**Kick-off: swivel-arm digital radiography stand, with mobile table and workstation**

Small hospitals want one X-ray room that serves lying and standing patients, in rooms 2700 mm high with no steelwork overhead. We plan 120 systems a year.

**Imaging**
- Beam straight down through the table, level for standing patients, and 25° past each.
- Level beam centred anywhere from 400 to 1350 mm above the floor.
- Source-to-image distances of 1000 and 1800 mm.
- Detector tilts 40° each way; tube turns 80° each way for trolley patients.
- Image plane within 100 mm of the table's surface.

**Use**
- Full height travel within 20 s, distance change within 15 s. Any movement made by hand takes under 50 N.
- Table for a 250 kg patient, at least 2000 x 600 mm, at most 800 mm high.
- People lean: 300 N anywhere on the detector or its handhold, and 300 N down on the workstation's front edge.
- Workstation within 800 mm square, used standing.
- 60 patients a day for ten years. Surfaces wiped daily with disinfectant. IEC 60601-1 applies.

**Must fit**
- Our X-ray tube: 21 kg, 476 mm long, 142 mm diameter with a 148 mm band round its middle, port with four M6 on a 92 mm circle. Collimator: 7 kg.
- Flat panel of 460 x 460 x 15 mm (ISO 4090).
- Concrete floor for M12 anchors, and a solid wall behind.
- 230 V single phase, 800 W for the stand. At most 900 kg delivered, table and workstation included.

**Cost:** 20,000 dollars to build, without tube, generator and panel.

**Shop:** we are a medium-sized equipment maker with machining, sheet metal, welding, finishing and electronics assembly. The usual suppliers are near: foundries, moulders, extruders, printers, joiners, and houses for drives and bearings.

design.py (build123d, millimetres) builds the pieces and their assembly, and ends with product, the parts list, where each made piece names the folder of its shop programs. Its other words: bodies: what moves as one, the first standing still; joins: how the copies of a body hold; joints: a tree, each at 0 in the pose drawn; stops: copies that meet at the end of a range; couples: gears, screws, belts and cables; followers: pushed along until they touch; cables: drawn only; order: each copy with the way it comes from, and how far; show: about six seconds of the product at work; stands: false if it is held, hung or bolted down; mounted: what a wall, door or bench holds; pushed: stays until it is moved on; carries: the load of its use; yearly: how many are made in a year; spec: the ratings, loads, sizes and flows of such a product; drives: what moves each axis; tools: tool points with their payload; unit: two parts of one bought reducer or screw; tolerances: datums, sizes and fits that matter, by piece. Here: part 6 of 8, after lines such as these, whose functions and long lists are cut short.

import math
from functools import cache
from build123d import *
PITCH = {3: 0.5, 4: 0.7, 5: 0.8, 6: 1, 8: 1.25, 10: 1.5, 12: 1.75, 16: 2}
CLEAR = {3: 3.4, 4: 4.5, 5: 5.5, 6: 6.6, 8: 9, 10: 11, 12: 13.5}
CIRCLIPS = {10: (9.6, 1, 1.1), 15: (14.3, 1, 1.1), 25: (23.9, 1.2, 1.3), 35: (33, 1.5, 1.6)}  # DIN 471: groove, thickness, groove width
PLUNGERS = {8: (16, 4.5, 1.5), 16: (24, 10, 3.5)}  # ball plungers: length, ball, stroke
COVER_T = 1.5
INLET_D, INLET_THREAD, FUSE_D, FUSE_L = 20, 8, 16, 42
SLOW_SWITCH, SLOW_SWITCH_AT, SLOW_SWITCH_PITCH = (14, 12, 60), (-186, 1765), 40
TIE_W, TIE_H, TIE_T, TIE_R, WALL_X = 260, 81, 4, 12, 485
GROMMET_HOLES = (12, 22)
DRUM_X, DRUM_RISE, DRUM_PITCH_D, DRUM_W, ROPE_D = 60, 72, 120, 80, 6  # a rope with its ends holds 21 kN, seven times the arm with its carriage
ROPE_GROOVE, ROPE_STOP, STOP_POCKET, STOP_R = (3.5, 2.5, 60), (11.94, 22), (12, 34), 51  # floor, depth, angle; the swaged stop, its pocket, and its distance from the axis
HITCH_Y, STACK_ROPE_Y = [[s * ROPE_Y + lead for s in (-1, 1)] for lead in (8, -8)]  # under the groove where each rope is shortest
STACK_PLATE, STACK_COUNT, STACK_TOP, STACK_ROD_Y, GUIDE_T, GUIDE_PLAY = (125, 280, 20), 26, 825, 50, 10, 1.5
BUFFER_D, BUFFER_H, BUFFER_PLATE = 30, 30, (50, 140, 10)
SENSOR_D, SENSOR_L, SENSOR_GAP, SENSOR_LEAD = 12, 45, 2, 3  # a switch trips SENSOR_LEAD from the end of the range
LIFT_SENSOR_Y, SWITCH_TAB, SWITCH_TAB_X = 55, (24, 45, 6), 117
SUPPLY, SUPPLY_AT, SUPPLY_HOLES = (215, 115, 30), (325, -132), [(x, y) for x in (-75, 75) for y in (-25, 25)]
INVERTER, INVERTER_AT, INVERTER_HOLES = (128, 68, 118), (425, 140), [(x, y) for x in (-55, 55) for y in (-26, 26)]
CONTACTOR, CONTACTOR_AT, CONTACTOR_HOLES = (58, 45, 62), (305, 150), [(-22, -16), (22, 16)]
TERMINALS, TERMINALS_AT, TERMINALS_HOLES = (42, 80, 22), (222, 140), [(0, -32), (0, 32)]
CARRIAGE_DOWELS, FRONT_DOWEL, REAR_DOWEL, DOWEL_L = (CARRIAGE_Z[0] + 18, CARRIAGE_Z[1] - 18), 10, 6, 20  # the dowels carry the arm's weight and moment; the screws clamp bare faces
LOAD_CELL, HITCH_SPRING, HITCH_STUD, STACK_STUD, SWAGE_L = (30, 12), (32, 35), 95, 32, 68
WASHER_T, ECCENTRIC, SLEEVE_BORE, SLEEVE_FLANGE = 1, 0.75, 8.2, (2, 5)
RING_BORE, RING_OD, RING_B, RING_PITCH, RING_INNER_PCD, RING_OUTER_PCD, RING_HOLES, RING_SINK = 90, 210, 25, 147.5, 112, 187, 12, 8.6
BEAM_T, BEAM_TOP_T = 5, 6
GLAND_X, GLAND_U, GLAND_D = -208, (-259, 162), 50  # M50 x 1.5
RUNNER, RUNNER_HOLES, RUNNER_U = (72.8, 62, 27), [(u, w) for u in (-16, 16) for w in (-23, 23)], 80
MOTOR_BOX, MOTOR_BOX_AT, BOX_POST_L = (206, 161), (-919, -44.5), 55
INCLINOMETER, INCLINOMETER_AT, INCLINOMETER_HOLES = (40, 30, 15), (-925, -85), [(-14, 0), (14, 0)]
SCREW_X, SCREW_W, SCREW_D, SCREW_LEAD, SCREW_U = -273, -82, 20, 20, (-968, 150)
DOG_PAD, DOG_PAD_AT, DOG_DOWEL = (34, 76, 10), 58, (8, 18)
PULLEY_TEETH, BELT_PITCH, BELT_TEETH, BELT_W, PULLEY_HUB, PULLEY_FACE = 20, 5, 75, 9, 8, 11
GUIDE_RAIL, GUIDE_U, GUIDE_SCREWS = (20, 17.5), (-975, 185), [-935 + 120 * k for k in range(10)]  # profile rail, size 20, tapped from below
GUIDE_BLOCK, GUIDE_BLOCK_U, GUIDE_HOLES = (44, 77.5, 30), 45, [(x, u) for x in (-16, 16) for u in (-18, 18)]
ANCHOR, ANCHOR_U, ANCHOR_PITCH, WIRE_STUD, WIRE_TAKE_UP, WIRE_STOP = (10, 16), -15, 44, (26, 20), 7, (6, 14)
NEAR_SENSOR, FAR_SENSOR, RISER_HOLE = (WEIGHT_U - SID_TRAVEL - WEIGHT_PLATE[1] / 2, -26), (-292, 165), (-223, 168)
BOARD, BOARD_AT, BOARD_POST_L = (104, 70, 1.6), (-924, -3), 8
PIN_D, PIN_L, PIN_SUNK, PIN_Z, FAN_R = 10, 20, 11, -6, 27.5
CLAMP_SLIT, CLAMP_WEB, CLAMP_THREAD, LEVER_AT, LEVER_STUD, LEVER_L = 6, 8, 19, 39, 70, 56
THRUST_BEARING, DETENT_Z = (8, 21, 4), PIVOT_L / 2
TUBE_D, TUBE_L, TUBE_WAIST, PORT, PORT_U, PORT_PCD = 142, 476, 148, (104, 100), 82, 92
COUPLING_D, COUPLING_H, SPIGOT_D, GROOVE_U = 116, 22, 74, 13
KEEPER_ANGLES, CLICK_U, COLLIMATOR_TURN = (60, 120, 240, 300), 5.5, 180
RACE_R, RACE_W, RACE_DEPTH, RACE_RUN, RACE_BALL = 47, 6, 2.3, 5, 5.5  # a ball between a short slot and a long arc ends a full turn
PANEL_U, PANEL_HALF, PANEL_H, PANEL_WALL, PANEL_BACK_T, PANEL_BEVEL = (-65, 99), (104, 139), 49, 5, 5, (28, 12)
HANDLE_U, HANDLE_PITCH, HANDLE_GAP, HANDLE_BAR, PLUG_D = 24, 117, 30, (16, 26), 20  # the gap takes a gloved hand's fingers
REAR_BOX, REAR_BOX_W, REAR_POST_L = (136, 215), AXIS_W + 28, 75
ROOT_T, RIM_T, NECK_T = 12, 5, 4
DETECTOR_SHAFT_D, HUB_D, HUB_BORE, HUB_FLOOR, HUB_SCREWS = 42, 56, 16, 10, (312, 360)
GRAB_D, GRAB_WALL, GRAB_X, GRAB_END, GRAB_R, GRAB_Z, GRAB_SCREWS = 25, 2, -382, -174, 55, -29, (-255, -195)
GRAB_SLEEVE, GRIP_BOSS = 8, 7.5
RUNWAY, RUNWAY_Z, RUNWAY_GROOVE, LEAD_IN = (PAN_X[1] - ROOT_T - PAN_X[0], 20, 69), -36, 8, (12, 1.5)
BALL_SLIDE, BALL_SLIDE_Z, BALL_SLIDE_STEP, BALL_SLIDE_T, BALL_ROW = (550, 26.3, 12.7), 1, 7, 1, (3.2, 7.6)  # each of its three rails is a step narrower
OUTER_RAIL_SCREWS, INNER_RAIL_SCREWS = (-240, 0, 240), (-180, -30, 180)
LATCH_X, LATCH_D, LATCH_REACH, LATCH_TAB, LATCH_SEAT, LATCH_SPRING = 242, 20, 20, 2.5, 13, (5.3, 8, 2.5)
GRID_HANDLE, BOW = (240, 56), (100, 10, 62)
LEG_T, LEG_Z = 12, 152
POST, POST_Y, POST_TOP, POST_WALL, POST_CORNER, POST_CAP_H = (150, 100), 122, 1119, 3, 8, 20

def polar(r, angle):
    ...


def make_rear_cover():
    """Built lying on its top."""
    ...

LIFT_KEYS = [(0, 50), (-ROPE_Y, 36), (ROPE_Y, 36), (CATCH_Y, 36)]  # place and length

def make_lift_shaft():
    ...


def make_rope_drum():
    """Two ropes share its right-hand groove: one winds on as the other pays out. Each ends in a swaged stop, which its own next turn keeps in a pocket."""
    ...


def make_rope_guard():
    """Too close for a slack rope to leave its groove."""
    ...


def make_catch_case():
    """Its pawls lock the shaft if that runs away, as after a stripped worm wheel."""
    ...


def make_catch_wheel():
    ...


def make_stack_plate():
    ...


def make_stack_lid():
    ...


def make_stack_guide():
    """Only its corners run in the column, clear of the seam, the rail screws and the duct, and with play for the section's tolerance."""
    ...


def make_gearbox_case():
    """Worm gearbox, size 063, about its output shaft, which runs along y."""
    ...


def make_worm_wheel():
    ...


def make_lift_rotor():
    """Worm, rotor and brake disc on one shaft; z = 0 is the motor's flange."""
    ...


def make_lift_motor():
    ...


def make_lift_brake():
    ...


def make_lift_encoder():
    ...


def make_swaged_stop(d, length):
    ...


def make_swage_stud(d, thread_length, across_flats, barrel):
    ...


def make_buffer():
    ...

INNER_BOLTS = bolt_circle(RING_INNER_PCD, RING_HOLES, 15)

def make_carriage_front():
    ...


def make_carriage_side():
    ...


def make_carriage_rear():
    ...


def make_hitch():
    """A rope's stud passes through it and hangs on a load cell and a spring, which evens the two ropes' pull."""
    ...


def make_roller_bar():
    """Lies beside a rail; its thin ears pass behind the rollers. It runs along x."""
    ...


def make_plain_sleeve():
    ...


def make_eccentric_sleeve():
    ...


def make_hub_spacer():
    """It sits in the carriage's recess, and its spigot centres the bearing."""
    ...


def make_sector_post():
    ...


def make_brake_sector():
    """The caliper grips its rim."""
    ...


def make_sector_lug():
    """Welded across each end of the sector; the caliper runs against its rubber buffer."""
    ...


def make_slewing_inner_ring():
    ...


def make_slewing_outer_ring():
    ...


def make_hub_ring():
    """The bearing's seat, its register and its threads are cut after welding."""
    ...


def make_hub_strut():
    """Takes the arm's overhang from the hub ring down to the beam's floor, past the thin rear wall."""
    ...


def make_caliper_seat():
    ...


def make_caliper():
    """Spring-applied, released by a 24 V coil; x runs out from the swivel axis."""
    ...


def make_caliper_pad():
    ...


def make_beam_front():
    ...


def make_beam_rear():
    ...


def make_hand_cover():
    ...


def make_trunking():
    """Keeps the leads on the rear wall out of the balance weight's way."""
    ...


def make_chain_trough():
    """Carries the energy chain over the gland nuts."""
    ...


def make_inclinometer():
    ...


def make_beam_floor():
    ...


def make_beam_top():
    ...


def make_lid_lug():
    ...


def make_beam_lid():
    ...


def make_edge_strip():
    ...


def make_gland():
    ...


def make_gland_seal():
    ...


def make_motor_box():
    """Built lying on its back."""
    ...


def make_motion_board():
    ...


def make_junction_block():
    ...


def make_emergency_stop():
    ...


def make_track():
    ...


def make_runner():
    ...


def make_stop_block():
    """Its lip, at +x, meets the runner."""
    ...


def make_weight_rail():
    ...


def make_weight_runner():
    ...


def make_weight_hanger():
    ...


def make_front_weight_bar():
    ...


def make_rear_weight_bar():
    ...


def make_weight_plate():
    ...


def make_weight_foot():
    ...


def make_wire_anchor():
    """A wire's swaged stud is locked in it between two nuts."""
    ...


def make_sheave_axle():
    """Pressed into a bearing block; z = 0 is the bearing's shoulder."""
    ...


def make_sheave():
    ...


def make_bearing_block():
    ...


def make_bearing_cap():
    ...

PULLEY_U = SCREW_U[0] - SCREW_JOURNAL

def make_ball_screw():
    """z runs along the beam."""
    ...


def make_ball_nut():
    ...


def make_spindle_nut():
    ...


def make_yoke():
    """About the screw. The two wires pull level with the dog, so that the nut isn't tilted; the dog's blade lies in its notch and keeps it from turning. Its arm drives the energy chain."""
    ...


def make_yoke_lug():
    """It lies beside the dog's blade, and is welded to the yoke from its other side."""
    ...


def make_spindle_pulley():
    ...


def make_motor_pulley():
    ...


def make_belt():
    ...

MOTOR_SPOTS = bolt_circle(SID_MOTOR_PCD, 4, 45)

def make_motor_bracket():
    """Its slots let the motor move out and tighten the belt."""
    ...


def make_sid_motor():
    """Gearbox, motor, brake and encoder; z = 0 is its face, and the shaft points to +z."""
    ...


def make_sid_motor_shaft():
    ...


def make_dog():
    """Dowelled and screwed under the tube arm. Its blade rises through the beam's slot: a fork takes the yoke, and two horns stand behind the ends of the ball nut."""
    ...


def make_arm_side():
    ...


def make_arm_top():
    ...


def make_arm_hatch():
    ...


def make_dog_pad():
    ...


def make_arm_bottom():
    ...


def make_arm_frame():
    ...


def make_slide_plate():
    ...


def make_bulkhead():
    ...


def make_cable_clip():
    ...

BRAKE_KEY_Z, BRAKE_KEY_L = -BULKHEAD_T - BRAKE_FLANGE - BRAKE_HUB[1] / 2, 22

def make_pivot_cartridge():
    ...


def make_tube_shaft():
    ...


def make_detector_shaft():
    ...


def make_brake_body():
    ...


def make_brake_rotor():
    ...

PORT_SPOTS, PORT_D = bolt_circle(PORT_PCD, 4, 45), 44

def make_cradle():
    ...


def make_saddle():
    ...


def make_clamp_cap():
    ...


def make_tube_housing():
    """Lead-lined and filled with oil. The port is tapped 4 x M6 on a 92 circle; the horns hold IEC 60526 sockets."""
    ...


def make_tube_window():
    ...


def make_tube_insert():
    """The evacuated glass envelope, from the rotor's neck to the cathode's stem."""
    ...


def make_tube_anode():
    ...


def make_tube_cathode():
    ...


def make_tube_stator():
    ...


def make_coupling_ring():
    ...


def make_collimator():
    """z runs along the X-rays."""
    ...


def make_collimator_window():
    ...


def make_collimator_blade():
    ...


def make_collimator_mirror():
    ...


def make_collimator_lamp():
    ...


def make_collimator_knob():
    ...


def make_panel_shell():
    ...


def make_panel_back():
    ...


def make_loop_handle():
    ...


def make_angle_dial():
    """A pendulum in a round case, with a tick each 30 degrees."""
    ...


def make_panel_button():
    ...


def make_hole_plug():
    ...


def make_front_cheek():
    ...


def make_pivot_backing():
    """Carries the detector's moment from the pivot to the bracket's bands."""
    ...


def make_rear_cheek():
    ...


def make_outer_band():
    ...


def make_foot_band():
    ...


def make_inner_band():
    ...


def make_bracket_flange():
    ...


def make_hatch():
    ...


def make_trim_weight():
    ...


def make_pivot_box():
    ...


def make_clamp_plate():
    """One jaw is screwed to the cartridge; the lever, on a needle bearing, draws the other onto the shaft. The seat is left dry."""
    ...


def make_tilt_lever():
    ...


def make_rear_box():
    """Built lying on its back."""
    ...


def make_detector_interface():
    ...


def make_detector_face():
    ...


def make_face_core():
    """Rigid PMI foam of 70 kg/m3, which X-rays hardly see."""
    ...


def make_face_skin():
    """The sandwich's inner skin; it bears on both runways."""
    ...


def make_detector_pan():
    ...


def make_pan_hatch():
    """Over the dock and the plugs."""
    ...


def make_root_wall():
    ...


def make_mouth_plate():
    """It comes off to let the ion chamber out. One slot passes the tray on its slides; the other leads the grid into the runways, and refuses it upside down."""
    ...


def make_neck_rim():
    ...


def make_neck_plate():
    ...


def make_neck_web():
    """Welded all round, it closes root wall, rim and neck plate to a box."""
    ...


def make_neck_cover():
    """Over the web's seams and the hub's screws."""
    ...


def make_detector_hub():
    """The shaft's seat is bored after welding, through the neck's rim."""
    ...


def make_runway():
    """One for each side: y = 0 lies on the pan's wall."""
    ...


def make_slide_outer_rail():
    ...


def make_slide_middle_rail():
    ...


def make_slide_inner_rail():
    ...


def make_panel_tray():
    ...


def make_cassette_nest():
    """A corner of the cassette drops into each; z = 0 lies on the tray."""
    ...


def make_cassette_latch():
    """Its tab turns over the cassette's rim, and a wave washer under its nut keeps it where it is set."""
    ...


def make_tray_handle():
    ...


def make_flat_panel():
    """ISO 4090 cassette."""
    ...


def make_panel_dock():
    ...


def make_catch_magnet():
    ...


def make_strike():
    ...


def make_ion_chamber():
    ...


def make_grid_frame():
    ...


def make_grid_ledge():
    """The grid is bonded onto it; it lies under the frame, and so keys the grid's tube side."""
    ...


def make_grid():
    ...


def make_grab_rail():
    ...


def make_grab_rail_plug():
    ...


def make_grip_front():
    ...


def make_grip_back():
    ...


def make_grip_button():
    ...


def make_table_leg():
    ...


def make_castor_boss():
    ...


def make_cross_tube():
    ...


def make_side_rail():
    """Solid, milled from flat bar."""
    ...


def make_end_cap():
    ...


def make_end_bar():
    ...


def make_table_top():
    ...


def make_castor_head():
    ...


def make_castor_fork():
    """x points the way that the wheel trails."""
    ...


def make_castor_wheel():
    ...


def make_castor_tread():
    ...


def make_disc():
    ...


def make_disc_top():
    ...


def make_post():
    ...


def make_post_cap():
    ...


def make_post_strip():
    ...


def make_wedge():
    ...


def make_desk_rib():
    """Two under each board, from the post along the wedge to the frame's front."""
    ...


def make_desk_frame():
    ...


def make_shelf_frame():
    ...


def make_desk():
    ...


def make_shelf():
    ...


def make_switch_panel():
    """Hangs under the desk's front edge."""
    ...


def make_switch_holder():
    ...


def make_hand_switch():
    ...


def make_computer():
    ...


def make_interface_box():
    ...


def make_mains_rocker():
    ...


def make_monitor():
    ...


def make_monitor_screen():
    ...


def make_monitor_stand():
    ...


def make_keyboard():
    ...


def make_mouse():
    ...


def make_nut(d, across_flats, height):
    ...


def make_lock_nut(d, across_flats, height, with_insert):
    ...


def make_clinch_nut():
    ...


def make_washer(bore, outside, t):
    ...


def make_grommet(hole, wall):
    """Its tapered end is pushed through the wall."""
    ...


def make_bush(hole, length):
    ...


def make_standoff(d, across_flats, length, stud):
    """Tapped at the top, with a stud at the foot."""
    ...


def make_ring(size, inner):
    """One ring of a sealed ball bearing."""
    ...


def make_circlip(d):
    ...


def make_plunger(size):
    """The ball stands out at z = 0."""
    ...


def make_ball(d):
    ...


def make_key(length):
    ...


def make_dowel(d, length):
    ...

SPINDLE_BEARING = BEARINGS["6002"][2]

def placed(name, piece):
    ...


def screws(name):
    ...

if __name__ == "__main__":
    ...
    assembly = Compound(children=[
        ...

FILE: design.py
        *placed("Rear cover", make_rear_cover()),  # Rear cover
        *screws("Cleat screw"),  # Cleat screw
        *screws("Rear cover screw"),  # Rear cover screw
        *placed("Clinch nut", make_clinch_nut()),  # Clinch nut
        *placed("Gearbox case", make_gearbox_case()),  # Gearbox case
        *screws("Gearbox screw"),  # Gearbox screw
        *placed("Lift motor", make_lift_motor()),  # Lift motor
        *placed("Lift brake", make_lift_brake()),  # Lift brake
        *placed("Lift encoder", make_lift_encoder()),  # Lift encoder
        *placed("Lift rotor", make_lift_rotor()),  # Lift rotor
        *placed("Worm wheel", make_worm_wheel()),  # Worm wheel
        *placed("Lift shaft", make_lift_shaft()),  # Lift shaft
        *placed("Gearbox key", make_key(LIFT_KEYS[0][1])),  # Gearbox key
        *placed("Drum key", make_key(LIFT_KEYS[1][1])),  # Drum key
        *placed("Rope drum", make_rope_drum()),  # Rope drum
        *placed("Drum circlip", make_circlip(25)),  # Drum circlip
        *placed("Rope stop", make_swaged_stop(*ROPE_STOP)),  # Rope stop
        *placed("Rope guard", make_rope_guard()),  # Rope guard
        *screws("Guard screw"),  # Guard screw
        *placed("Catch case", make_catch_case()),  # Catch case
        *placed("Catch wheel", make_catch_wheel()),  # Catch wheel
        *screws("Catch screw"),  # Catch screw
        *placed("Stack guide", make_stack_guide()),  # Stack guide
        *placed("Stack lid", make_stack_lid()),  # Stack lid
        *placed("Stack plate", make_stack_plate()),  # Stack plate
        *screws("Stack rod"),  # Stack rod
        *placed("Stack washer", make_washer(13, 24, 2.5)),  # Stack washer
        *placed("Stack nut", make_lock_nut(12, 18, 10.8, 14.4)),  # Stack nut
        *placed("Stack stud", make_swage_stud(10, STACK_STUD, 14, SWAGE_L)),  # Stack stud
        *placed("Rope nut", make_nut(10, 16, 8.4)),  # Rope nut
        *placed("Carriage front", make_carriage_front()),  # Carriage front
        *placed("Carriage side", make_carriage_side()),  # Carriage side
        *placed("Carriage rear", make_carriage_rear()),  # Carriage rear
        *screws("Carriage screw"),  # Carriage screw
        *placed("Carriage dowel", make_dowel(FRONT_DOWEL, DOWEL_L)),  # Carriage dowel
        *screws("Carriage rear screw"),  # Carriage rear screw
        *placed("Carriage rear dowel", make_dowel(REAR_DOWEL, DOWEL_L)),  # Carriage rear dowel
        *placed("Hitch", make_hitch()),  # Hitch
        *placed("Hitch stud", make_swage_stud(10, HITCH_STUD, 14, SWAGE_L)),  # Hitch stud
        *placed("Load cell", make_washer(10.2, *LOAD_CELL)),  # Load cell
        *placed("Hitch spring", make_washer(10.5, *HITCH_SPRING)),  # Hitch spring
        *placed("Hitch washer", make_washer(10.5, 30, 2.5)),  # Hitch washer
        *placed("Hitch junction", make_junction_block()),  # Hitch junction
        *placed("Roller bar", make_roller_bar()),  # Roller bar
        *placed("Bar dowel", make_dowel(FRONT_DOWEL, DOWEL_L)),  # Bar dowel
        *screws("Front bar screw"),  # Front bar screw
        *placed("Roller washer", make_washer(15, 21, WASHER_T)),  # Roller washer
        *placed("Roller inner ring", make_ring("6202", inner=True)),  # Roller inner ring
        *placed("Roller outer ring", make_ring("6202", inner=False)),  # Roller outer ring
        *placed("Plain sleeve", make_plain_sleeve()),  # Plain sleeve
        *screws("Plain sleeve screw"),  # Plain sleeve screw
        *placed("Eccentric sleeve", make_eccentric_sleeve()),  # Eccentric sleeve
        *screws("Eccentric sleeve screw"),  # Eccentric sleeve screw
        *screws("Side bar screw"),  # Side bar screw
        *placed("Hub spacer", make_hub_spacer()),  # Hub spacer
        *placed("Slewing inner ring", make_slewing_inner_ring()),  # Slewing inner ring
        *screws("Inner ring screw"),  # Inner ring screw
        *placed("Sector post", make_sector_post()),  # Sector post
        *placed("Brake sector", make_brake_sector()),  # Brake sector
        *placed("Sector lug", make_sector_lug()),  # Sector lug
        *placed("Swivel buffer", make_buffer()),  # Swivel buffer
        *screws("Sector screw"),  # Sector screw
        *placed("Hub ring", make_hub_ring()),  # Hub ring
        *placed("Hub strut", make_hub_strut()),  # Hub strut
        *placed("Slewing outer ring", make_slewing_outer_ring()),  # Slewing outer ring
        *screws("Outer ring screw"),  # Outer ring screw
        *placed("Caliper seat", make_caliper_seat()),  # Caliper seat
        *placed("Caliper", make_caliper()),  # Caliper
        *placed("Caliper pad", make_caliper_pad()),  # Caliper pad
        *screws("Caliper screw"),  # Caliper screw
        *placed("Index plunger", make_plunger(16)),  # Index plunger
        *placed("Index ball", make_ball(PLUNGERS[16][1])),  # Index ball
        *placed("Beam front", make_beam_front()),  # Beam front
        *placed("Beam rear", make_beam_rear()),  # Beam rear
        *placed("Beam floor", make_beam_floor()),  # Beam floor
        *placed("Beam top", make_beam_top()),  # Beam top
        *placed("Beam grommet", make_grommet(GROMMET_HOLES[1], BEAM_TOP_T)),  # Beam grommet
        *placed("Trunking", make_trunking()),  # Trunking
        *placed("Chain trough", make_chain_trough()),  # Chain trough
        *placed("Hand cover", make_hand_cover()),  # Hand cover
        *screws("Hand cover screw"),  # Hand cover screw
        *placed("Inclinometer", make_inclinometer()),  # Inclinometer
        *screws("Inclinometer screw"),  # Inclinometer screw
        *placed("Lid lug", make_lid_lug()),  # Lid lug
        *placed("Beam lid", make_beam_lid()),  # Beam lid
        *screws("Lid screw"),  # Lid screw
        *placed("Edge strip", make_edge_strip()),  # Edge strip
        *placed("Gland", make_gland()),  # Gland
        *placed("Gland seal", make_gland_seal()),  # Gland seal
        *placed("Gland nut", make_nut(GLAND_D, 60, 5)),  # Gland nut
        *placed("Track", make_track()),  # Track
        *screws("Track screw"),  # Track screw
        *placed("Stop block", make_stop_block()),  # Stop block
        *screws("Stop block screw"),  # Stop block screw
        *placed("Bearing block", make_bearing_block()),  # Bearing block
        *screws("Block screw"),  # Block screw
        *placed("Spindle bearing inner ring", make_ring("6002", inner=True)),  # Spindle bearing inner ring
        *placed("Spindle bearing outer ring", make_ring("6002", inner=False)),  # Spindle bearing outer ring
        *placed("Bearing cap", make_bearing_cap()),  # Bearing cap
        *screws("Bearing cap screw"),  # Bearing cap screw
        *placed("Ball screw", make_ball_screw()),  # Ball screw
        *placed("Spindle nut", make_spindle_nut()),  # Spindle nut
        *placed("Spindle circlip", make_circlip(15)),  # Spindle circlip
        *placed("Spindle pulley", make_spindle_pulley()),  # Spindle pulley
        *screws("Pulley screw"),  # Pulley screw
        *placed("Motor pulley", make_motor_pulley()),  # Motor pulley
        *placed("Belt", make_belt()),  # Belt
        *placed("Motor bracket", make_motor_bracket()),  # Motor bracket
        *screws("Motor bracket screw"),  # Motor bracket screw
        *placed("SID motor", make_sid_motor()),  # SID motor
        *placed("SID motor shaft", make_sid_motor_shaft()),  # SID motor shaft
        *screws("SID motor screw"),  # SID motor screw
        *placed("Ball nut", make_ball_nut()),  # Ball nut
        *placed("Yoke", make_yoke()),  # Yoke
        *placed("Wire stop", make_swaged_stop(*WIRE_STOP)),  # Wire stop
        *screws("Ball nut screw"),  # Ball nut screw
        *placed("Weight rail", make_weight_rail()),  # Weight rail
        *screws("Weight rail screw"),  # Weight rail screw
        *placed("Weight runner", make_weight_runner()),  # Weight runner
        *placed("Weight hanger", make_weight_hanger()),  # Weight hanger
        *screws("Hanger screw"),  # Hanger screw
        *placed("Front weight bar", make_front_weight_bar()),  # Front weight bar
        *placed("Rear weight bar", make_rear_weight_bar()),  # Rear weight bar
        *screws("Weight bar screw"),  # Weight bar screw
        *placed("Weight plate", make_weight_plate()),  # Weight plate
        *placed("Weight foot", make_weight_foot()),  # Weight foot
        *screws("Weight screw"),  # Weight screw
        *placed("Wire anchor", make_wire_anchor()),  # Wire anchor
        *placed("Wire stud", make_swage_stud(5, WIRE_STUD[0], 6, WIRE_STUD[1])),  # Wire stud
        *placed("Wire nut", make_nut(5, 8, 4.7)),  # Wire nut
        *placed("Sheave axle", make_sheave_axle()),  # Sheave axle
        *placed("Sheave bearing inner ring", make_ring("6000", inner=True)),  # Sheave bearing inner ring
        *placed("Sheave bearing outer ring", make_ring("6000", inner=False)),  # Sheave bearing outer ring
        *placed("Sheave", make_sheave()),  # Sheave
        *placed("Sheave circlip", make_circlip(10)),  # Sheave circlip
        *placed("Board post", make_standoff(3, 5.5, BOARD_POST_L, 5)),  # Board post
        *placed("Motion board", make_motion_board()),  # Motion board
        *screws("Board screw"),  # Board screw
        *placed("Motor box post", make_standoff(4, 7, BOX_POST_L, 5)),  # Motor box post
        *placed("Motor box", make_motor_box()),  # Motor box
        *screws("Box screw"),  # Box screw
        *placed("Emergency stop", make_emergency_stop()),  # Emergency stop
        *placed("Emergency stop nut", make_washer(16, 20, 4)),  # Emergency stop nut
        *placed("Runner", make_runner()),  # Runner

        *placed("Slide plate", make_slide_plate()),  # Slide plate
        *screws("Runner screw"),  # Runner screw
        *placed("Arm frame", make_arm_frame()),  # Arm frame
        *screws("Arm screw"),  # Arm screw
        *placed("Arm side", make_arm_side()),  # Arm side
        *placed("Arm top", make_arm_top()),  # Arm top
        *placed("Arm hatch", make_arm_hatch()),  # Arm hatch
        *screws("Arm hatch screw"),  # Arm hatch screw
        *placed("Dog pad", make_dog_pad()),  # Dog pad
        *placed("Arm bottom", make_arm_bottom()),  # Arm bottom
        *placed("Bulkhead", make_bulkhead()),  # Bulkhead
        *placed("Cable clip", make_cable_clip()),  # Cable clip
        *screws("Clip screw"),  # Clip screw
        *placed("Clip nut", make_lock_nut(4, 7, 3.2, 5)),  # Clip nut
        *placed("Dog", make_dog()),  # Dog
        *screws("Dog screw"),  # Dog screw
        *placed("Dog dowel", make_dowel(*DOG_DOWEL)),  # Dog dowel
        *placed("Yoke lug", make_yoke_lug()),  # Yoke lug
        *screws("Dog pin"),  # Dog pin
        *placed("Pivot cartridge", make_pivot_cartridge()),  # Pivot cartridge
        *placed("Pivot bearing inner ring", make_ring("6007", inner=True)),  # Pivot bearing inner ring
        *placed("Pivot bearing outer ring", make_ring("6007", inner=False)),  # Pivot bearing outer ring
        *placed("Tube shaft", make_tube_shaft()),  # Tube shaft
        *placed("Pivot circlip", make_circlip(35)),  # Pivot circlip
        *placed("Stop pin", make_dowel(PIN_D, PIN_L)),  # Stop pin
        *placed("Detector shaft", make_detector_shaft()),  # Detector shaft
        *screws("Tube pivot screw"),  # Tube pivot screw
        *placed("Junction block", make_junction_block()),  # Junction block
        *placed("Brake body", make_brake_body()),  # Brake body
        *placed("Brake rotor", make_brake_rotor()),  # Brake rotor
        *placed("Brake key", make_key(BRAKE_KEY_L)),  # Brake key
        *screws("Brake screw"),  # Brake screw
        *placed("Cradle", make_cradle()),  # Cradle
        *screws("Cradle screw"),  # Cradle screw
        *screws("Saddle screw"),  # Saddle screw
        *placed("Saddle", make_saddle()),  # Saddle
        *placed("Clamp cap", make_clamp_cap()),  # Clamp cap
        *screws("Clamp screw"),  # Clamp screw
        *placed("Tube housing", make_tube_housing()),  # Tube housing
        *placed("Tube insert", make_tube_insert()),  # Tube insert
        *placed("Tube anode", make_tube_anode()),  # Tube anode
        *placed("Tube cathode", make_tube_cathode()),  # Tube cathode
        *placed("Tube stator", make_tube_stator()),  # Tube stator
        *placed("Tube window", make_tube_window()),  # Tube window
        *placed("Coupling ring", make_coupling_ring()),  # Coupling ring
        *screws("Port screw"),  # Port screw
        *screws("Keeper screw"),  # Keeper screw
        *placed("Keeper nut", make_nut(6, 10, 3)),  # Keeper nut
        *placed("Click plunger", make_plunger(8)),  # Click plunger
        *placed("Click ball", make_ball(PLUNGERS[8][1])),  # Click ball
        *placed("Stop ball", make_ball(RACE_BALL)),  # Stop ball
        *placed("Collimator", make_collimator()),  # Collimator
        *placed("Collimator window", make_collimator_window()),  # Collimator window
        *placed("Collimator blade", make_collimator_blade()),  # Collimator blade
        *placed("Collimator mirror", make_collimator_mirror()),  # Collimator mirror
        *placed("Collimator lamp", make_collimator_lamp()),  # Collimator lamp
        *placed("Collimator knob", make_collimator_knob()),  # Collimator knob
        *placed("Panel back", make_panel_back()),  # Panel back
        *screws("Panel back screw"),  # Panel back screw
        *placed("Panel grommet", make_grommet(GROMMET_HOLES[1], PANEL_BACK_T)),  # Panel grommet
        *placed("Panel shell", make_panel_shell()),  # Panel shell
        *screws("Panel front screw"),  # Panel front screw
        *screws("Panel rear screw"),  # Panel rear screw
        *placed("Loop handle", make_loop_handle()),  # Loop handle
        *screws("Handle screw"),  # Handle screw
        *placed("Angle dial", make_angle_dial()),  # Angle dial
        *placed("Panel button", make_panel_button()),  # Panel button
        *placed("Panel button nut", make_nut(19, 22, 3)),  # Panel button nut
        *placed("Hole plug", make_hole_plug()),  # Hole plug
        *placed("Bracket flange", make_bracket_flange()),  # Bracket flange
        *screws("Flange screw"),  # Flange screw
        *placed("Front cheek", make_front_cheek()),  # Front cheek
        *placed("Pivot backing", make_pivot_backing()),  # Pivot backing
        *placed("Rear cheek", make_rear_cheek()),  # Rear cheek
        *placed("Outer band", make_outer_band()),  # Outer band
        *placed("Foot band", make_foot_band()),  # Foot band
        *placed("Inner band", make_inner_band()),  # Inner band
        *placed("Hatch", make_hatch()),  # Hatch
        *screws("Hatch screw"),  # Hatch screw
        *placed("Trim weight", make_trim_weight()),  # Trim weight
        *screws("Trim screw"),  # Trim screw
        *screws("Upper trim screw"),  # Upper trim screw
        *placed("Trim nut", make_lock_nut(8, 13, 6.8, 9.2)),  # Trim nut
        *placed("Pivot box", make_pivot_box()),  # Pivot box
        *placed("Clamp plate", make_clamp_plate()),  # Clamp plate
        *screws("Detector pivot screw"),  # Detector pivot screw
        *screws("Clamp plate screw"),  # Clamp plate screw
        *placed("Thrust bearing", make_washer(THRUST_BEARING[0] + 0.1, *THRUST_BEARING[1:])),  # Thrust bearing
        *placed("Tilt lever", make_tilt_lever()),  # Tilt lever
        *placed("Detector interface", make_detector_interface()),  # Detector interface
        *screws("Interface screw"),  # Interface screw
        *placed("Rear box post", make_standoff(4, 7, REAR_POST_L, 5)),  # Rear box post
        *placed("Rear box", make_rear_box()),  # Rear box
        *placed("Detector pan", make_detector_pan()),  # Detector pan
        *placed("Detector face", make_detector_face()),  # Detector face
        *placed("Face core", make_face_core()),  # Face core
        *placed("Face skin", make_face_skin()),  # Face skin
        *placed("Root wall", make_root_wall()),  # Root wall
        *placed("Root bush", make_bush(HUB_BORE, ROOT_T + HUB_FLOOR - 2)),  # Root bush
        *placed("Mouth plate", make_mouth_plate()),  # Mouth plate
        *screws("Mouth screw"),  # Mouth screw
        *placed("Pan nut", make_clinch_nut()),  # Pan nut
        *placed("Pan hatch", make_pan_hatch()),  # Pan hatch
        *screws("Pan hatch screw"),  # Pan hatch screw
        *placed("Catch magnet", make_catch_magnet()),  # Catch magnet
        *placed("Strike", make_strike()),  # Strike
        *placed("Neck rim", make_neck_rim()),  # Neck rim
        *placed("Neck plate", make_neck_plate()),  # Neck plate
        *placed("Neck web", make_neck_web()),  # Neck web
        *placed("Neck cover", make_neck_cover()),  # Neck cover
        *screws("Neck screw"),  # Neck screw
        *placed("Detector hub", make_detector_hub()),  # Detector hub
        *screws("Hub screw"),  # Hub screw
        *placed("Runway", make_runway()),  # Runway
        *placed("Ion chamber", make_ion_chamber()),  # Ion chamber
        *placed("Panel dock", make_panel_dock()),  # Panel dock
        *screws("Dock screw"),  # Dock screw
        *placed("Grab rail", make_grab_rail()),  # Grab rail
        *screws("Runway screw"),  # Runway screw
        *screws("Grab rail screw"),  # Grab rail screw
        *placed("Grab rail sleeve", make_washer(6.2, GRAB_SLEEVE, GRAB_D)),  # Grab rail sleeve
        *placed("Grab rail bush", make_bush(CLEAR[6], RUNWAY[1] + 5)),  # Grab rail bush
        *placed("Grab rail plug", make_grab_rail_plug()),  # Grab rail plug
        *placed("Grip front", make_grip_front()),  # Grip front
        *placed("Grip back", make_grip_back()),  # Grip back
        *screws("Grip screw"),  # Grip screw
        *placed("Grip button", make_grip_button()),  # Grip button
        *placed("Panel tray", make_panel_tray()),  # Panel tray
        *placed("Tray nut", make_clinch_nut()),  # Tray nut
        *placed("Slide outer rail", make_slide_outer_rail()),  # Slide outer rail
        *placed("Slide middle rail", make_slide_middle_rail()),  # Slide middle rail
        *placed("Slide inner rail", make_slide_inner_rail()),  # Slide inner rail
        *screws("Slide screw"),  # Slide screw
        *screws("Tray screw"),  # Tray screw
        *placed("Cassette nest", make_cassette_nest()),  # Cassette nest
        *screws("Nest screw"),  # Nest screw
        *screws("Latch screw"),  # Latch screw
        *placed("Cassette latch", make_cassette_latch()),  # Cassette latch
        *placed("Latch washer", make_washer(*LATCH_SPRING)),  # Latch washer
        *placed("Latch nut", make_lock_nut(5, 8, 4.7, 6.2)),  # Latch nut
        *placed("Flat panel", make_flat_panel()),  # Flat panel
        *placed("Tray handle", make_tray_handle()),  # Tray handle
        *screws("Tray handle screw"),  # Tray handle screw
        *placed("Grid frame", make_grid_frame()),  # Grid frame
        *placed("Grid ledge", make_grid_ledge()),  # Grid ledge
        *placed("Grid", make_grid()),  # Grid
        *placed("Table leg", make_table_leg()),  # Table leg
        *placed("Cross tube", make_cross_tube()),  # Cross tube
        *placed("Table top", make_table_top()),  # Table top
        *placed("Side rail", make_side_rail()),  # Side rail
        *placed("End bar", make_end_bar()),  # End bar
        *screws("End bar screw"),  # End bar screw
        *placed("End cap", make_end_cap()),  # End cap
        *screws("End cap screw"),  # End cap screw
        *placed("Castor boss", make_castor_boss()),  # Castor boss
        *placed("Castor head", make_castor_head()),  # Castor head
        *placed("Castor fork", make_castor_fork()),  # Castor fork
        *placed("Castor wheel", make_castor_wheel()),  # Castor wheel
        *placed("Castor tread", make_castor_tread()),  # Castor tread
        *placed("Disc", make_disc()),  # Disc
        *placed("Disc top", make_disc_top()),  # Disc top
        *placed("Post", make_post()),  # Post
        *placed("Post grommet", make_grommet(GROMMET_HOLES[1], POST_WALL)),  # Post grommet
        *placed("Post cap", make_post_cap()),  # Post cap
        *placed("Post strip", make_post_strip()),  # Post strip
        *placed("Wedge", make_wedge()),  # Wedge
        *placed("Shelf frame", make_shelf_frame()),  # Shelf frame
        *placed("Desk rib", make_desk_rib()),  # Desk rib
        *placed("Shelf", make_shelf()),  # Shelf
        *screws("Desk screw"),  # Desk screw
        *placed("Desk frame", make_desk_frame()),  # Desk frame
        *placed("Desk", make_desk()),  # Desk
        *placed("Switch panel", make_switch_panel()),  # Switch panel
        *placed("Switch holder", make_switch_holder()),  # Switch holder
        *placed("Hand switch", make_hand_switch()),  # Hand switch
        *placed("Computer", make_computer()),  # Computer
        *placed("Interface box", make_interface_box()),  # Interface box
        *placed("Mains rocker", make_mains_rocker()),  # Mains rocker
        *placed("Monitor stand", make_monitor_stand()),  # Monitor stand
        *placed("Monitor", make_monitor()),  # Monitor
        *placed("Monitor screen", make_monitor_screen()),  # Monitor screen
        *placed("Keyboard", make_keyboard()),  # Keyboard
        *placed("Mouse", make_mouse()),  # Mouse
    ])


# ---------------------------------------------------------------- product

WHITE, BRIGHT, BLACK, SLATE = "#e2e2e0 paint", "chrome", "black plastic", "#232b2c plastic"
MADE = {  # material and finish: pieces
    ("mild steel S235", WHITE): (
        "Base plate", "Column", "Foot", "Side gusset", "Rear gusset", "Buffer shelf", "Switch tab", "Switch plate", "Head plate", "Cleat", "Wall tie", "Wall plate", "Head rib", "Deck",
        "Column duct", "Tie cheek", "Wall spacer", "Hitch", "Desk rib", "Carriage front", "Carriage side", "Carriage rear", "Hub ring", "Caliper seat", "Beam front", "Beam rear", "Beam floor", "Beam top", "Lid lug",
        "Bracket flange", "Front cheek", "Pivot backing", "Rear cheek", "Outer band", "Foot band", "Inner band", "Pivot box", "Clamp plate",
        "Cross tube", "End bar", "End cap", "Castor boss", "Disc", "Disc top", "Post", "Stack rest", "Hub strut"),
    ("steel DC01", WHITE): ("Front cover", "Front cover top", "Rear cover", "Beam lid", "Motor box", "Cable clip", "Hatch", "Rear box", "Wedge", "Shelf frame", "Desk frame", "Switch panel",
                            "Hand cover", "Trunking", "Chain trough", "Entry box", "Rope hatch"),
    ("structural steel S355", WHITE): ("Table leg", "Side rail"),
    ("mild steel S235", "zinc steel"): ("Stack lid", "Stack plate", "Hub spacer", "Bearing cap", "Motor bracket", "Yoke", "Weight hanger", "Weight plate", "Weight foot", "Wire anchor", "Trim weight",
                                        "Rope guard", "Front weight bar", "Rear weight bar", "Strike", "Yoke lug"),
    ("free-cutting steel 11SMnPb30", "nickel"): ("Plain sleeve", "Eccentric sleeve", "Sector post", "Sheave axle", "Stop block"),
    ("steel C45", WHITE): ("Roller bar",),
    ("steel C45", BRIGHT): ("Lift rail",),
    ("steel C45", "blackened steel"): ("Lift shaft", "Rope drum"),
    ("steel C45", "nickel"): ("Detector shaft",),
    ("aluminium 7075-T6", "anodised aluminium"): ("Tube shaft",),
    ("stainless steel 304", "stainless steel"): ("Brake sector", "Dog", "Sector lug"),
    ("stainless steel 304", "polished stainless steel"): ("Grab rail",),
    ("aluminium 6061-T6", "aluminium"): ("Bearing block", "Sheave", "Pivot cartridge", "Coupling ring"),
    ("aluminium 6061-T6", WHITE): ("Slide plate", "Arm frame", "Bulkhead", "Dog pad", "Cradle", "Saddle", "Clamp cap", "Panel back", "Root wall", "Detector hub"),
    ("aluminium 5052-H32", WHITE): ("Arm side", "Arm top", "Arm bottom", "Arm hatch", "Detector pan", "Mouth plate", "Neck rim", "Neck plate", "Panel tray", "Grid frame", "Grid ledge", "Pan hatch",
                                    "Neck web", "Neck cover"),
    ("acetal (POM)", "white plastic"): ("Stack guide", "Runway"),
    ("PA12", WHITE): ("Panel shell", "Grip front", "Grip back"),
    ("PA12", "white plastic"): ("Cassette nest", "Cassette latch"),
    ("phenolic laminate", "#dcdbda plastic"): ("Detector face", "Face skin"),
    ("foam", "white plastic"): ("Face core",),
    ("plywood", "#eadfdb paint"): ("Table top",),  # birch, as thin to X-rays as 1.7 mm of aluminium
    ("MDF", WHITE): ("Shelf", "Desk"),
    ("FR4", "green"): ("Motion board",),
}


def thread(male, d, start, end, pitch=None):
    return {"male": male, "d": d, "pitch": pitch or PITCH[d], "from": list(start), "to": list(end)}


def tapped(d, spots, z, depth):
    return [thread(False, d, (x, y, z), (x, y, z + depth)) for x, y in spots]


def bought(name, material, finish, grams, *threads, **more):
    return {"bought": name, "material": material, "finish": finish, "grams": grams, **({"threads": list(threads)} if threads else {}), **more}


def on_axis(male, d, start, end, pitch=None):
    return thread(male, d, (0, 0, start), (0, 0, end), pitch)


def circlip(d, grams):
    groove, t, width = CIRCLIPS[d]
    return bought(f"shaft circlip DIN 471 {d} x {t}, groove {groove} x {width}", "spring steel", "blackened steel", grams, flexible=True)


def standoff(d, length, grams):
    return bought(f"hexagon standoff M{d} x {length}, male-female", "brass", "nickel", grams, on_axis(True, d, 0, -5), on_axis(False, d, length, max(length - 10, 1)))


def dowel_pin(d, length, grams):
    return bought(f"hardened dowel pin {d} m6 x {length}, steel, ISO 8734", "bearing steel 100Cr6", "steel", grams)


GEAR_MOTOR = "worm gearbox 063, 80:1, with 0.37 kW 230 V 1370 rpm motor, 4 N m spring brake and absolute encoder"
SLEWING_RING = "bolted crossed roller bearing 90 x 210 x 25, static 76.8 kN"
CALIPER_BRAKE = "spring-applied caliper brake 2.6 kN, 24 V 40 W"
GLAND = "brass cable gland M50 x 1.5, cable 27 to 35 mm, with blanking disc"
WIDE_RAIL, NARROW_RAIL = "wide profile rail size 27, 1208 long, with two carriages", "profile rail size 20, 1160 long, tapped from below, with two carriages"
BALL_SCREW = "ball screw and nut 20 x 20, thread 1120 long, 11.1 kN"
SID_GEAR_MOTOR = "planetary gear motor 45 mm, 24 V 4 A, 260 rpm, 2.2 N m, with brake and encoder"
PIVOT_BEARING, TUBE_BRAKE = "ball bearing 6007-2RS, 35 x 62 x 14", "spring-applied brake 32 N m, 24 V 40 W, bore 25"
XRAY_TUBE = "X-ray tube assembly 150 kV, 27/75 kW, foci 0.6/1.2 mm, 300 kHU, with thermostat"
COLLIMATOR = "manual collimator 150 kV with 24 V 100 W lamp and timer, on an indexed spigot"
SAFETY_CATCH = "inertia safety catch for a winding shaft, bore 25, 200 N m, with switch"
INDEX_PLUNGER, CLICK_PLUNGER = "ball plunger M16 x 24, slot, acetal ball, 50 to 110 N, with thread lock", "ball plunger M8 x 16, slot, steel, 15 to 30 N, with thread lock"
CASTOR = "swivel castor 100 x 40, polyurethane tread, total lock, M12 stem, 250 kg"
DRAWER_SLIDE = "ball-bearing drawer slide 26 x 550, travel 575, with end stops, 30 kg"
HAND_SWITCH_UNIT, INTERFACE_UNIT, MONITOR = "two-step exposure hand switch with holder", "generator interface unit 230 V 20 W", "23 inch touch monitor 230 V 25 W, with stand"
BOUGHT = {
    **{name: bought("rubber buffer 30 x 30, M8 stud", "rubber", "black rubber", 38, on_axis(True, 8, 0, -10)) for name in ("Buffer", "Swivel buffer")},
    "Limit switch": bought("inductive proximity switch M12 x 1, range 4 mm, 24 V, normally closed", "brass", "nickel", 25, on_axis(True, SENSOR_D, -1, 1 - SENSOR_L, 1)),
    "Limit switch nut": bought("hex lock nut M12x1, 15 across flats, 2.5 high", "brass", "nickel", 2, on_axis(False, SENSOR_D, 0, 2.5, 1)),
    "Mains inlet": bought("mains inlet plug 230 V 16 A, two poles and earth, keyed, with strain relief, M20 x 1.5", "brass", "nickel", 30, on_axis(True, INLET_D, 0, -INLET_THREAD, 1.5)),
    "Control inlet": bought("signal connector, 12 poles, circular, keyed, M20 x 1.5", "brass", "nickel", 30, on_axis(True, INLET_D, 0, -INLET_THREAD, 1.5)),
    "Data inlet": bought("shielded data connector, Gigabit Ethernet and 6 signal poles, circular, keyed, M20 x 1.5", "brass", "nickel", 30, on_axis(True, INLET_D, 0, -INLET_THREAD, 1.5)),
    "Fuse holder": bought("panel fuse holder 250 V with a slow 6.3 A fuse 6.3 x 32, M16 x 1.5", "PA6 V0", BLACK, 14, on_axis(True, FUSE_D, 0, -12, 1.5)),
    "Inlet nut": bought("hex lock nut M20x1.5, 24 across flats, 3 high", "brass", "nickel", 5, on_axis(False, INLET_D, 0, 3, 1.5)),
    "Fuse nut": bought("hex lock nut M16x1.5, 19 across flats, 3 high", "brass", "nickel", 3, on_axis(False, FUSE_D, 0, 3, 1.5)),
    **{f"{name} grommet": bought(f"rubber grommet for a {GROMMET_HOLES[k]} mm hole in a {wall} mm wall", "rubber", "black rubber", 1 + 2 * k)
       for name, k, wall in (("Column", 0, COVER_T), ("Tie", 1, TIE_T), ("Beam", 1, BEAM_TOP_T), ("Panel", 1, PANEL_BACK_T), ("Post", 1, POST_WALL))},
    "Earth lug": bought("earth ring terminal M5, 2.5 mm2, with serrated lock washer", "copper", "tin", 1),
    "Slow switch": bought("inductive proximity switch, flat housing, range 8 mm, 24 V", "PBT-GF30", BLACK, 18, *tapped(4, [(0, s * SLOW_SWITCH_PITCH / 2) for s in (-1, 1)], 0, 8)),
    "Power supply": bought("enclosed power supply 230 V to 24 V, 350 W, 14.6 A, fused", "aluminium", "aluminium", 760, *tapped(4, SUPPLY_HOLES, 0, 7)),
    "Inverter": bought("frequency inverter 230 V, 0.4 kW, 2.5 A, with CANopen, switch and analogue inputs, and brake output", "PC-ABS V0", "grey plastic", 700, *tapped(4, INVERTER_HOLES, 0, 7)),
    "Contactor": bought("safety contactor 4 poles 9 A, coil 24 V", "PA6 V0", "grey plastic", 240, *tapped(4, CONTACTOR_HOLES, 0, 7)),
    "Terminal strip": bought("double-deck terminal strip 2 x 10 ways with earth bar", "PA6 V0", "grey plastic", 110, *tapped(4, TERMINALS_HOLES, 0, 7)),
    "Gearbox case": bought(GEAR_MOTOR, "aluminium", "grey paint", 3400),
    "Worm wheel": bought(GEAR_MOTOR, "phosphor bronze", "bronze", 2200),
    "Lift motor": bought(GEAR_MOTOR, "aluminium", "grey paint", 4300),
    "Lift rotor": bought(GEAR_MOTOR, "steel", "steel", 2900),
    "Lift brake": bought(GEAR_MOTOR, "steel", "zinc steel", 1000),
    "Lift encoder": bought(GEAR_MOTOR, "aluminium", BLACK, 200),
    "Gearbox key": bought("round-ended parallel key 8 x 7 x 50, supplied with the gearbox", "steel C45", "steel", 21),
    "Drum key": bought("parallel key DIN6885 A 8 x 7 x 36, steel C45", "steel C45", "steel", 15),
    "Brake key": bought("parallel key DIN6885 A 8 x 7 x 22, steel C45", "steel C45", "steel", 9),
    "Drum circlip": circlip(25, 2), "Spindle circlip": circlip(15, 0.7), "Sheave circlip": circlip(10, 0.4), "Pivot circlip": circlip(35, 4),
    "Stack washer": {"bought": "ISO7089 M12"}, "Stack nut": {"bought": "ISO7040 M12"}, "Trim nut": {"bought": "ISO7040 M8"}, "Clip nut": {"bought": "ISO10511 M4"},
    "Keeper nut": {"bought": "ISO4035 M6"}, "Clinch nut": {"bought": "CLINCH M5"}, "Entry nut": {"bought": "CLINCH M5"}, "Latch nut": {"bought": "ISO7040 M5"},
    "Roller washer": bought("shim ring 15 x 21 x 1, steel, DIN 988", "steel", "steel", 1.3),
    "Stop pin": dowel_pin(PIN_D, PIN_L, 12), "Carriage dowel": dowel_pin(FRONT_DOWEL, DOWEL_L, 12), "Carriage rear dowel": dowel_pin(REAR_DOWEL, DOWEL_L, 4.4), "Dog dowel": dowel_pin(*DOG_DOWEL, 7),
    "Bar dowel": dowel_pin(FRONT_DOWEL, DOWEL_L, 12),
    "Catch case": bought(SAFETY_CATCH, "cast iron", "grey paint", 1900),
    "Catch wheel": bought(SAFETY_CATCH, "steel", "steel", 800),
    "Rope stop": bought("swage stop 12 x 22 for 6 mm wire rope", "steel", "zinc steel", 14),
    "Stack stud": bought("swage stud M10 x 32 for 6 mm wire rope", "stainless steel 316", "stainless steel", 75, on_axis(True, 10, 0, -STACK_STUD)),
    "Hitch stud": bought("swage stud M10 x 95 for 6 mm wire rope", "stainless steel 316", "stainless steel", 110, on_axis(True, 10, 0, -HITCH_STUD)),
    "Rope nut": {"bought": "ISO4032 M10"}, "Wire nut": {"bought": "ISO4032 M5"}, "Pan nut": {"bought": "CLINCH M5"}, "Tray nut": {"bought": "CLINCH M5"},
    "Hitch washer": bought("large washer 10.5 x 30 x 2.5, ISO 7093", "steel", "zinc steel", 12),
    "Load cell": bought("washer load cell for M10, 5 kN, 24 V, 4 to 20 mA", "stainless steel 304", "stainless steel", 55),
    "Hitch spring": bought("polyurethane spring 32 x 10.5 x 40, 250 N/mm", "TPU", "#c8470f plastic", 34),
    "Wire stop": bought("swage stop 6 x 14 for 2.5 mm wire rope", "steel", "zinc steel", 2),
    "Wire stud": bought("swage stud M5 x 26 for 2.5 mm wire rope", "stainless steel 316", "stainless steel", 7, on_axis(True, 5, 0, -WIRE_STUD[0])),
    "Index plunger": bought(INDEX_PLUNGER, "steel", "blackened steel", 24, on_axis(True, 16, 0, -PLUNGERS[16][0])),
    "Index ball": bought(INDEX_PLUNGER, "acetal (POM)", "white plastic", 0.7),
    "Click plunger": bought(CLICK_PLUNGER, "steel", "blackened steel", 4, on_axis(True, 8, 0, -PLUNGERS[8][0])),
    "Click ball": bought(CLICK_PLUNGER, "bearing steel 100Cr6", "steel", 0.4),
    "Stop ball": bought("steel ball 5.5 mm, ISO 3290", "bearing steel 100Cr6", "steel", 0.7),
    "Thrust bearing": bought("needle thrust bearing with its two washers, 8 x 21 x 4", "bearing steel 100Cr6", "steel", 6),
    "Catch magnet": bought("neodymium block magnet 40 x 6 x 3, 20 N on its strike", "neodymium", "nickel", 5),
    "Inclinometer": bought("inclinometer, one axis, 360 degrees, CANopen, 24 V", "aluminium", BLACK, 40, *tapped(4, INCLINOMETER_HOLES, 0, 7)),
    **{f"{name} {ring} ring": {"bought": f"BEARING {size}"} for name, size in (("Roller", 6202), ("Spindle bearing", 6002), ("Sheave bearing", 6000)) for ring in ("inner", "outer")},
    "Pivot bearing inner ring": bought(PIVOT_BEARING, "bearing steel 100Cr6", "steel", 55),
    "Pivot bearing outer ring": bought(PIVOT_BEARING, "bearing steel 100Cr6", "steel", 100),
    "Slewing inner ring": bought(SLEWING_RING, "bearing steel 100Cr6", "steel", 2100, *tapped(8, INNER_BOLTS, 0, RING_B)),
    "Slewing outer ring": bought(SLEWING_RING, "bearing steel 100Cr6", "steel", 2800),
    "Caliper": bought(CALIPER_BRAKE, "steel", "zinc steel", 2600),
    "Caliper pad": bought(CALIPER_BRAKE, "friction lining", BLACK, 10),
    "Edge strip": bought("self-adhesive rubber strip 10 x 1.5", "rubber", "black rubber", 22),
    "Gland": bought(GLAND, "brass", "nickel", 210, on_axis(True, GLAND_D, 0, -10, 1.5)),
    "Gland seal": bought(GLAND, "rubber", "black rubber", 3),
    "Gland nut": bought("hex lock nut M50x1.5, 60 across flats, 5 high", "brass", "nickel", 48, on_axis(False, GLAND_D, 0, 5, 1.5)),
    "Track": bought(WIDE_RAIL, "bearing steel 100Cr6", BRIGHT, 5700),
    "Runner": bought(WIDE_RAIL, "bearing steel 100Cr6", "steel", 350, *tapped(6, RUNNER_HOLES, RUNNER[2], -7)),
    "Weight rail": bought(NARROW_RAIL, "bearing steel 100Cr6", "steel", 2600, *tapped(6, [(u, 0) for u in GUIDE_SCREWS], 0, 12)),
    "Weight runner": bought(NARROW_RAIL, "bearing steel 100Cr6", "steel", 300, *tapped(5, [(u, x) for x, u in GUIDE_HOLES], GUIDE_BLOCK[2], -7)),
    "Ball screw": bought(BALL_SCREW, "alloy steel 42CrMo4", "steel", 2670, on_axis(True, 15, PULLEY_U, SCREW_U[0] - 2 * SPINDLE_BEARING + 1, 1)),
    "Ball nut": bought(BALL_SCREW, "alloy steel 42CrMo4", "steel", 340),
    "Spindle nut": bought("precision lock nut M15 x 1", "steel C45", "blackened steel", 17, on_axis(False, 15, 0, 8, 1)),
    "Spindle pulley": bought("timing pulley HTD 5M, 20 teeth, 9 mm belt, bore 12", "aluminium", "aluminium", 27, thread(False, 4, (12, 0, PULLEY_HUB / 2), (6, 0, PULLEY_HUB / 2))),
    "Motor pulley": bought("timing pulley HTD 5M, 20 teeth, 9 mm belt, bore 10", "aluminium", "aluminium", 28, thread(False, 4, (12, 0, PULLEY_HUB / 2), (5, 0, PULLEY_HUB / 2))),
    "Belt": bought("timing belt round-tooth 5 mm, 9 wide, endless, 375 long, 75 teeth", "rubber", "black rubber", 13),
    "SID motor": bought(SID_GEAR_MOTOR, "steel", "zinc steel", 1100, *tapped(4, MOTOR_SPOTS, 0, -8)),
    "SID motor shaft": bought(SID_GEAR_MOTOR, "steel", "steel", 40),
    "Board post": standoff(3, BOARD_POST_L, 2), "Motor box post": standoff(4, BOX_POST_L, 19), "Entry box post": standoff(4, BOX_POST_L, 19), "Rear box post": standoff(4, REAR_POST_L, 26),
    "Emergency stop": bought("emergency stop button 16 mm, 30 mm head, 2 NC, one-piece body", "PA6", "red plastic", 20, on_axis(True, 16, -0.5, -12, 1)),
    "Emergency stop nut": bought("ring nut M16 x 1", "PA6", "grey plastic", 1, on_axis(False, 16, 0, 4, 1)),
    "Brake body": bought(TUBE_BRAKE, "mild steel S235", "zinc steel", 4930),
    "Brake rotor": bought(TUBE_BRAKE, "steel hub, aluminium disc with linings", "blackened steel", 415),
    "Tube housing": bought(XRAY_TUBE, "aluminium", WHITE, 15500, *[thread(False, 6, (x, PORT_U, w), (x, PORT_U - 12, w)) for x, w in PORT_SPOTS]),
    "Tube window": bought(XRAY_TUBE, "aluminium", "aluminium", 8),
    **{name: bought("self-adhesive junction block with keyed sockets, 24 V 8 A", "PA6 V0", "grey plastic", 18) for name in ("Junction block", "Hitch junction")},
    "Tube insert": bought(XRAY_TUBE, "glass", "clear", 600),
    "Tube anode": bought(XRAY_TUBE, "tungsten, molybdenum and copper", "copper", 1700),
    "Tube cathode": bought(XRAY_TUBE, "nickel", "nickel", 200),
    "Tube stator": bought(XRAY_TUBE, "electrical steel M400-50A", "copper", 2500),
    "Collimator": bought(COLLIMATOR, "steel", WHITE, 5600),
    "Collimator window": bought(COLLIMATOR, "acrylic", "clear", 45),
    "Collimator blade": bought(COLLIMATOR, "lead", "grey paint", 270),
    "Collimator mirror": bought(COLLIMATOR, "aluminium", BRIGHT, 30),
    "Collimator lamp": bought(COLLIMATOR, "glass", "clear", 25),
    "Collimator knob": bought(COLLIMATOR, "aluminium", BRIGHT, 60),
    "Loop handle": bought("oval bow handle 117 x 46, bar 26 x 16, M6", "PA6-GF30", "#e2e2e0 plastic", 87, *tapped(6, [(s * HANDLE_PITCH / 2, 0) for s in (-1, 1)], 0, 12)),
    "Tray handle": bought("bow handle 100 x 10, M5", "stainless steel 304", BRIGHT, 100, *tapped(5, [(s * BOW[0] / 2, 0) for s in (-1, 1)], 0, 12)),
    "Angle dial": bought("pendulum inclinometer 62 mm", "ABS", "#ececea plastic", 35),
    "Panel button": bought("push button 19 mm, momentary, 24 V 2 A, white cap", "PC", "#ececea plastic", 14, on_axis(True, 19, 0, -16, 1)),
    "Panel button nut": bought("hex lock nut M19x1, 22 across flats, 3 high", "brass", "nickel", 4, on_axis(False, 19, 0, 3, 1)),
    "Hole plug": bought("snap-in hole plug for an 18 mm hole", "PA6", BLACK, 1),
    "Grab rail sleeve": bought("spacer sleeve 8 x 6.2 x 25", "stainless steel 304", "stainless steel", 4),
    "Root bush": bought("flanged cable bush 16 x 20", "PA6", "white plastic", 1),
    "Grab rail bush": bought("flanged cable bush 6.4 x 25", "PA6", "white plastic", 1),
    "Grab rail plug": bought("ribbed round tube plug 25 x 2", "LDPE", "grey plastic", 3),
    "Grip button": bought("sealed dome push button 14 mm, momentary, 24 V", "PC", "#ececea plastic", 2),
    "Tilt lever": bought("adjustable flat clamping lever M8 x 70", "stainless steel 304", BRIGHT, 115, on_axis(True, 8, 0, -LEVER_STUD)),
    "Detector interface": bought("detector interface and ion chamber amplifier 24 V 30 W, with Gigabit Ethernet and exposure lines", "aluminium", "aluminium", 160),
    "Ion chamber": bought("three-field ion chamber for exposure control", "foam and aluminium foil", "aluminium", 900),
    "Panel dock": bought("docking connector for a flat panel, 24 V and Ethernet", "PC", BLACK, 60),
    "Slide outer rail": bought(DRAWER_SLIDE, "steel", "zinc steel", 195),
    "Slide middle rail": bought(DRAWER_SLIDE, "steel", "zinc steel", 190),
    "Slide inner rail": bought(DRAWER_SLIDE, "steel", "zinc steel", 105, *tapped(4, [(x, 0) for x in INNER_RAIL_SCREWS], BALL_SLIDE[2], -4)),
    "Latch washer": bought("multi-turn wave spring washer 5.3 x 8, free 4.5, 30 N at 2.5", "stainless spring steel 301", "stainless steel", 0.3),
    "Flat panel": bought("flat panel detector 43 x 43 cm, CsI, 3072 x 3072, 24 V 20 W", "carbon fibre and magnesium", BLACK, 4200),
    "Grid": bought("anti-scatter grid 10:1, 60 lines/cm, 460 x 460", "lead and aluminium", "aluminium", 1700),
    "Castor head": bought(CASTOR, "steel", BRIGHT, 330, on_axis(True, 12, LEG_Z, LEG_Z + 22)),

    "Castor fork": bought(CASTOR, "steel", BRIGHT, 560),
    "Castor wheel": bought(CASTOR, "PA6", BLACK, 180),
    "Castor tread": bought(CASTOR, "TPU", "#c8470f plastic", 130),
    "Post cap": bought("ribbed rectangular tube plug 150 x 100", "LDPE", "#e2e2e0 plastic", 100),
    "Post strip": bought("self-adhesive rubber strip 26 x 2", "rubber", "black rubber", 65),
    "Switch holder": bought(HAND_SWITCH_UNIT, "ABS", "#e2e2e0 plastic", 24),
    "Hand switch": bought(HAND_SWITCH_UNIT, "ABS", "#e2e2e0 plastic", 60),
    "Computer": bought("desktop computer 230 V 250 W, 8 GB, 1 TB", "steel", SLATE, 6500),
    "Interface box": bought(INTERFACE_UNIT, "steel", "#b4b4b2 paint", 2200),
    "Mains rocker": bought(INTERFACE_UNIT, "PA6", BLACK, 5),
    "Monitor stand": bought(MONITOR, "ABS", "#cfcfcd plastic", 1500),
    "Monitor": bought(MONITOR, "ABS", SLATE, 3800),
    "Monitor screen": bought(MONITOR, "glass", "#d6d6d6 plastic", 300),
    "Keyboard": bought("wireless keyboard", "ABS", SLATE, 550),
    "Mouse": bought("wireless mouse", "ABS", SLATE, 90),
}
DARK_SCREWS = ("Rail screw", "Track screw", "Stop block screw", "Clamp screw", "Panel front screw", "Hatch screw", "Front cover screw", "Cleat screw")
STRONG_SCREWS = ("Carriage screw", "Carriage rear screw", "Side bar screw", "Inner ring screw", "Sector screw", "Flange screw", "Lock bolt")  # class 8.8


LOCKED_THREADS = {  # tapped holes whose screws also take a lock nut
    "Switch tab": [thread(False, SENSOR_D, *[(0, BUFFER_H + SENSOR_LEAD, z) for z in (0, SWITCH_TAB[2])], 1)],
    "Coupling ring": [thread(False, 6, *[(*polar(d / 2, angle), GROOVE_U) for d in (COUPLING_D, SPIGOT_D)]) for angle in KEEPER_ANGLES],
    "Beam rear": [thread(False, SENSOR_D, *[(*NEAR_SENSOR, z) for z in (0, BEAM_T)], 1)],
    "Beam top": [thread(False, SENSOR_D, *[(*FAR_SENSOR, z) for z in (0, BEAM_TOP_T)], 1)],
    "Stack lid": tapped(12, [(0, s * STACK_ROD_Y) for s in (-1, 1)], 0, STACK_PLATE[2]) + tapped(10, [(DRUM_X - DRUM_PITCH_D / 2, y) for y in STACK_ROPE_Y], 0, STACK_PLATE[2]),
}
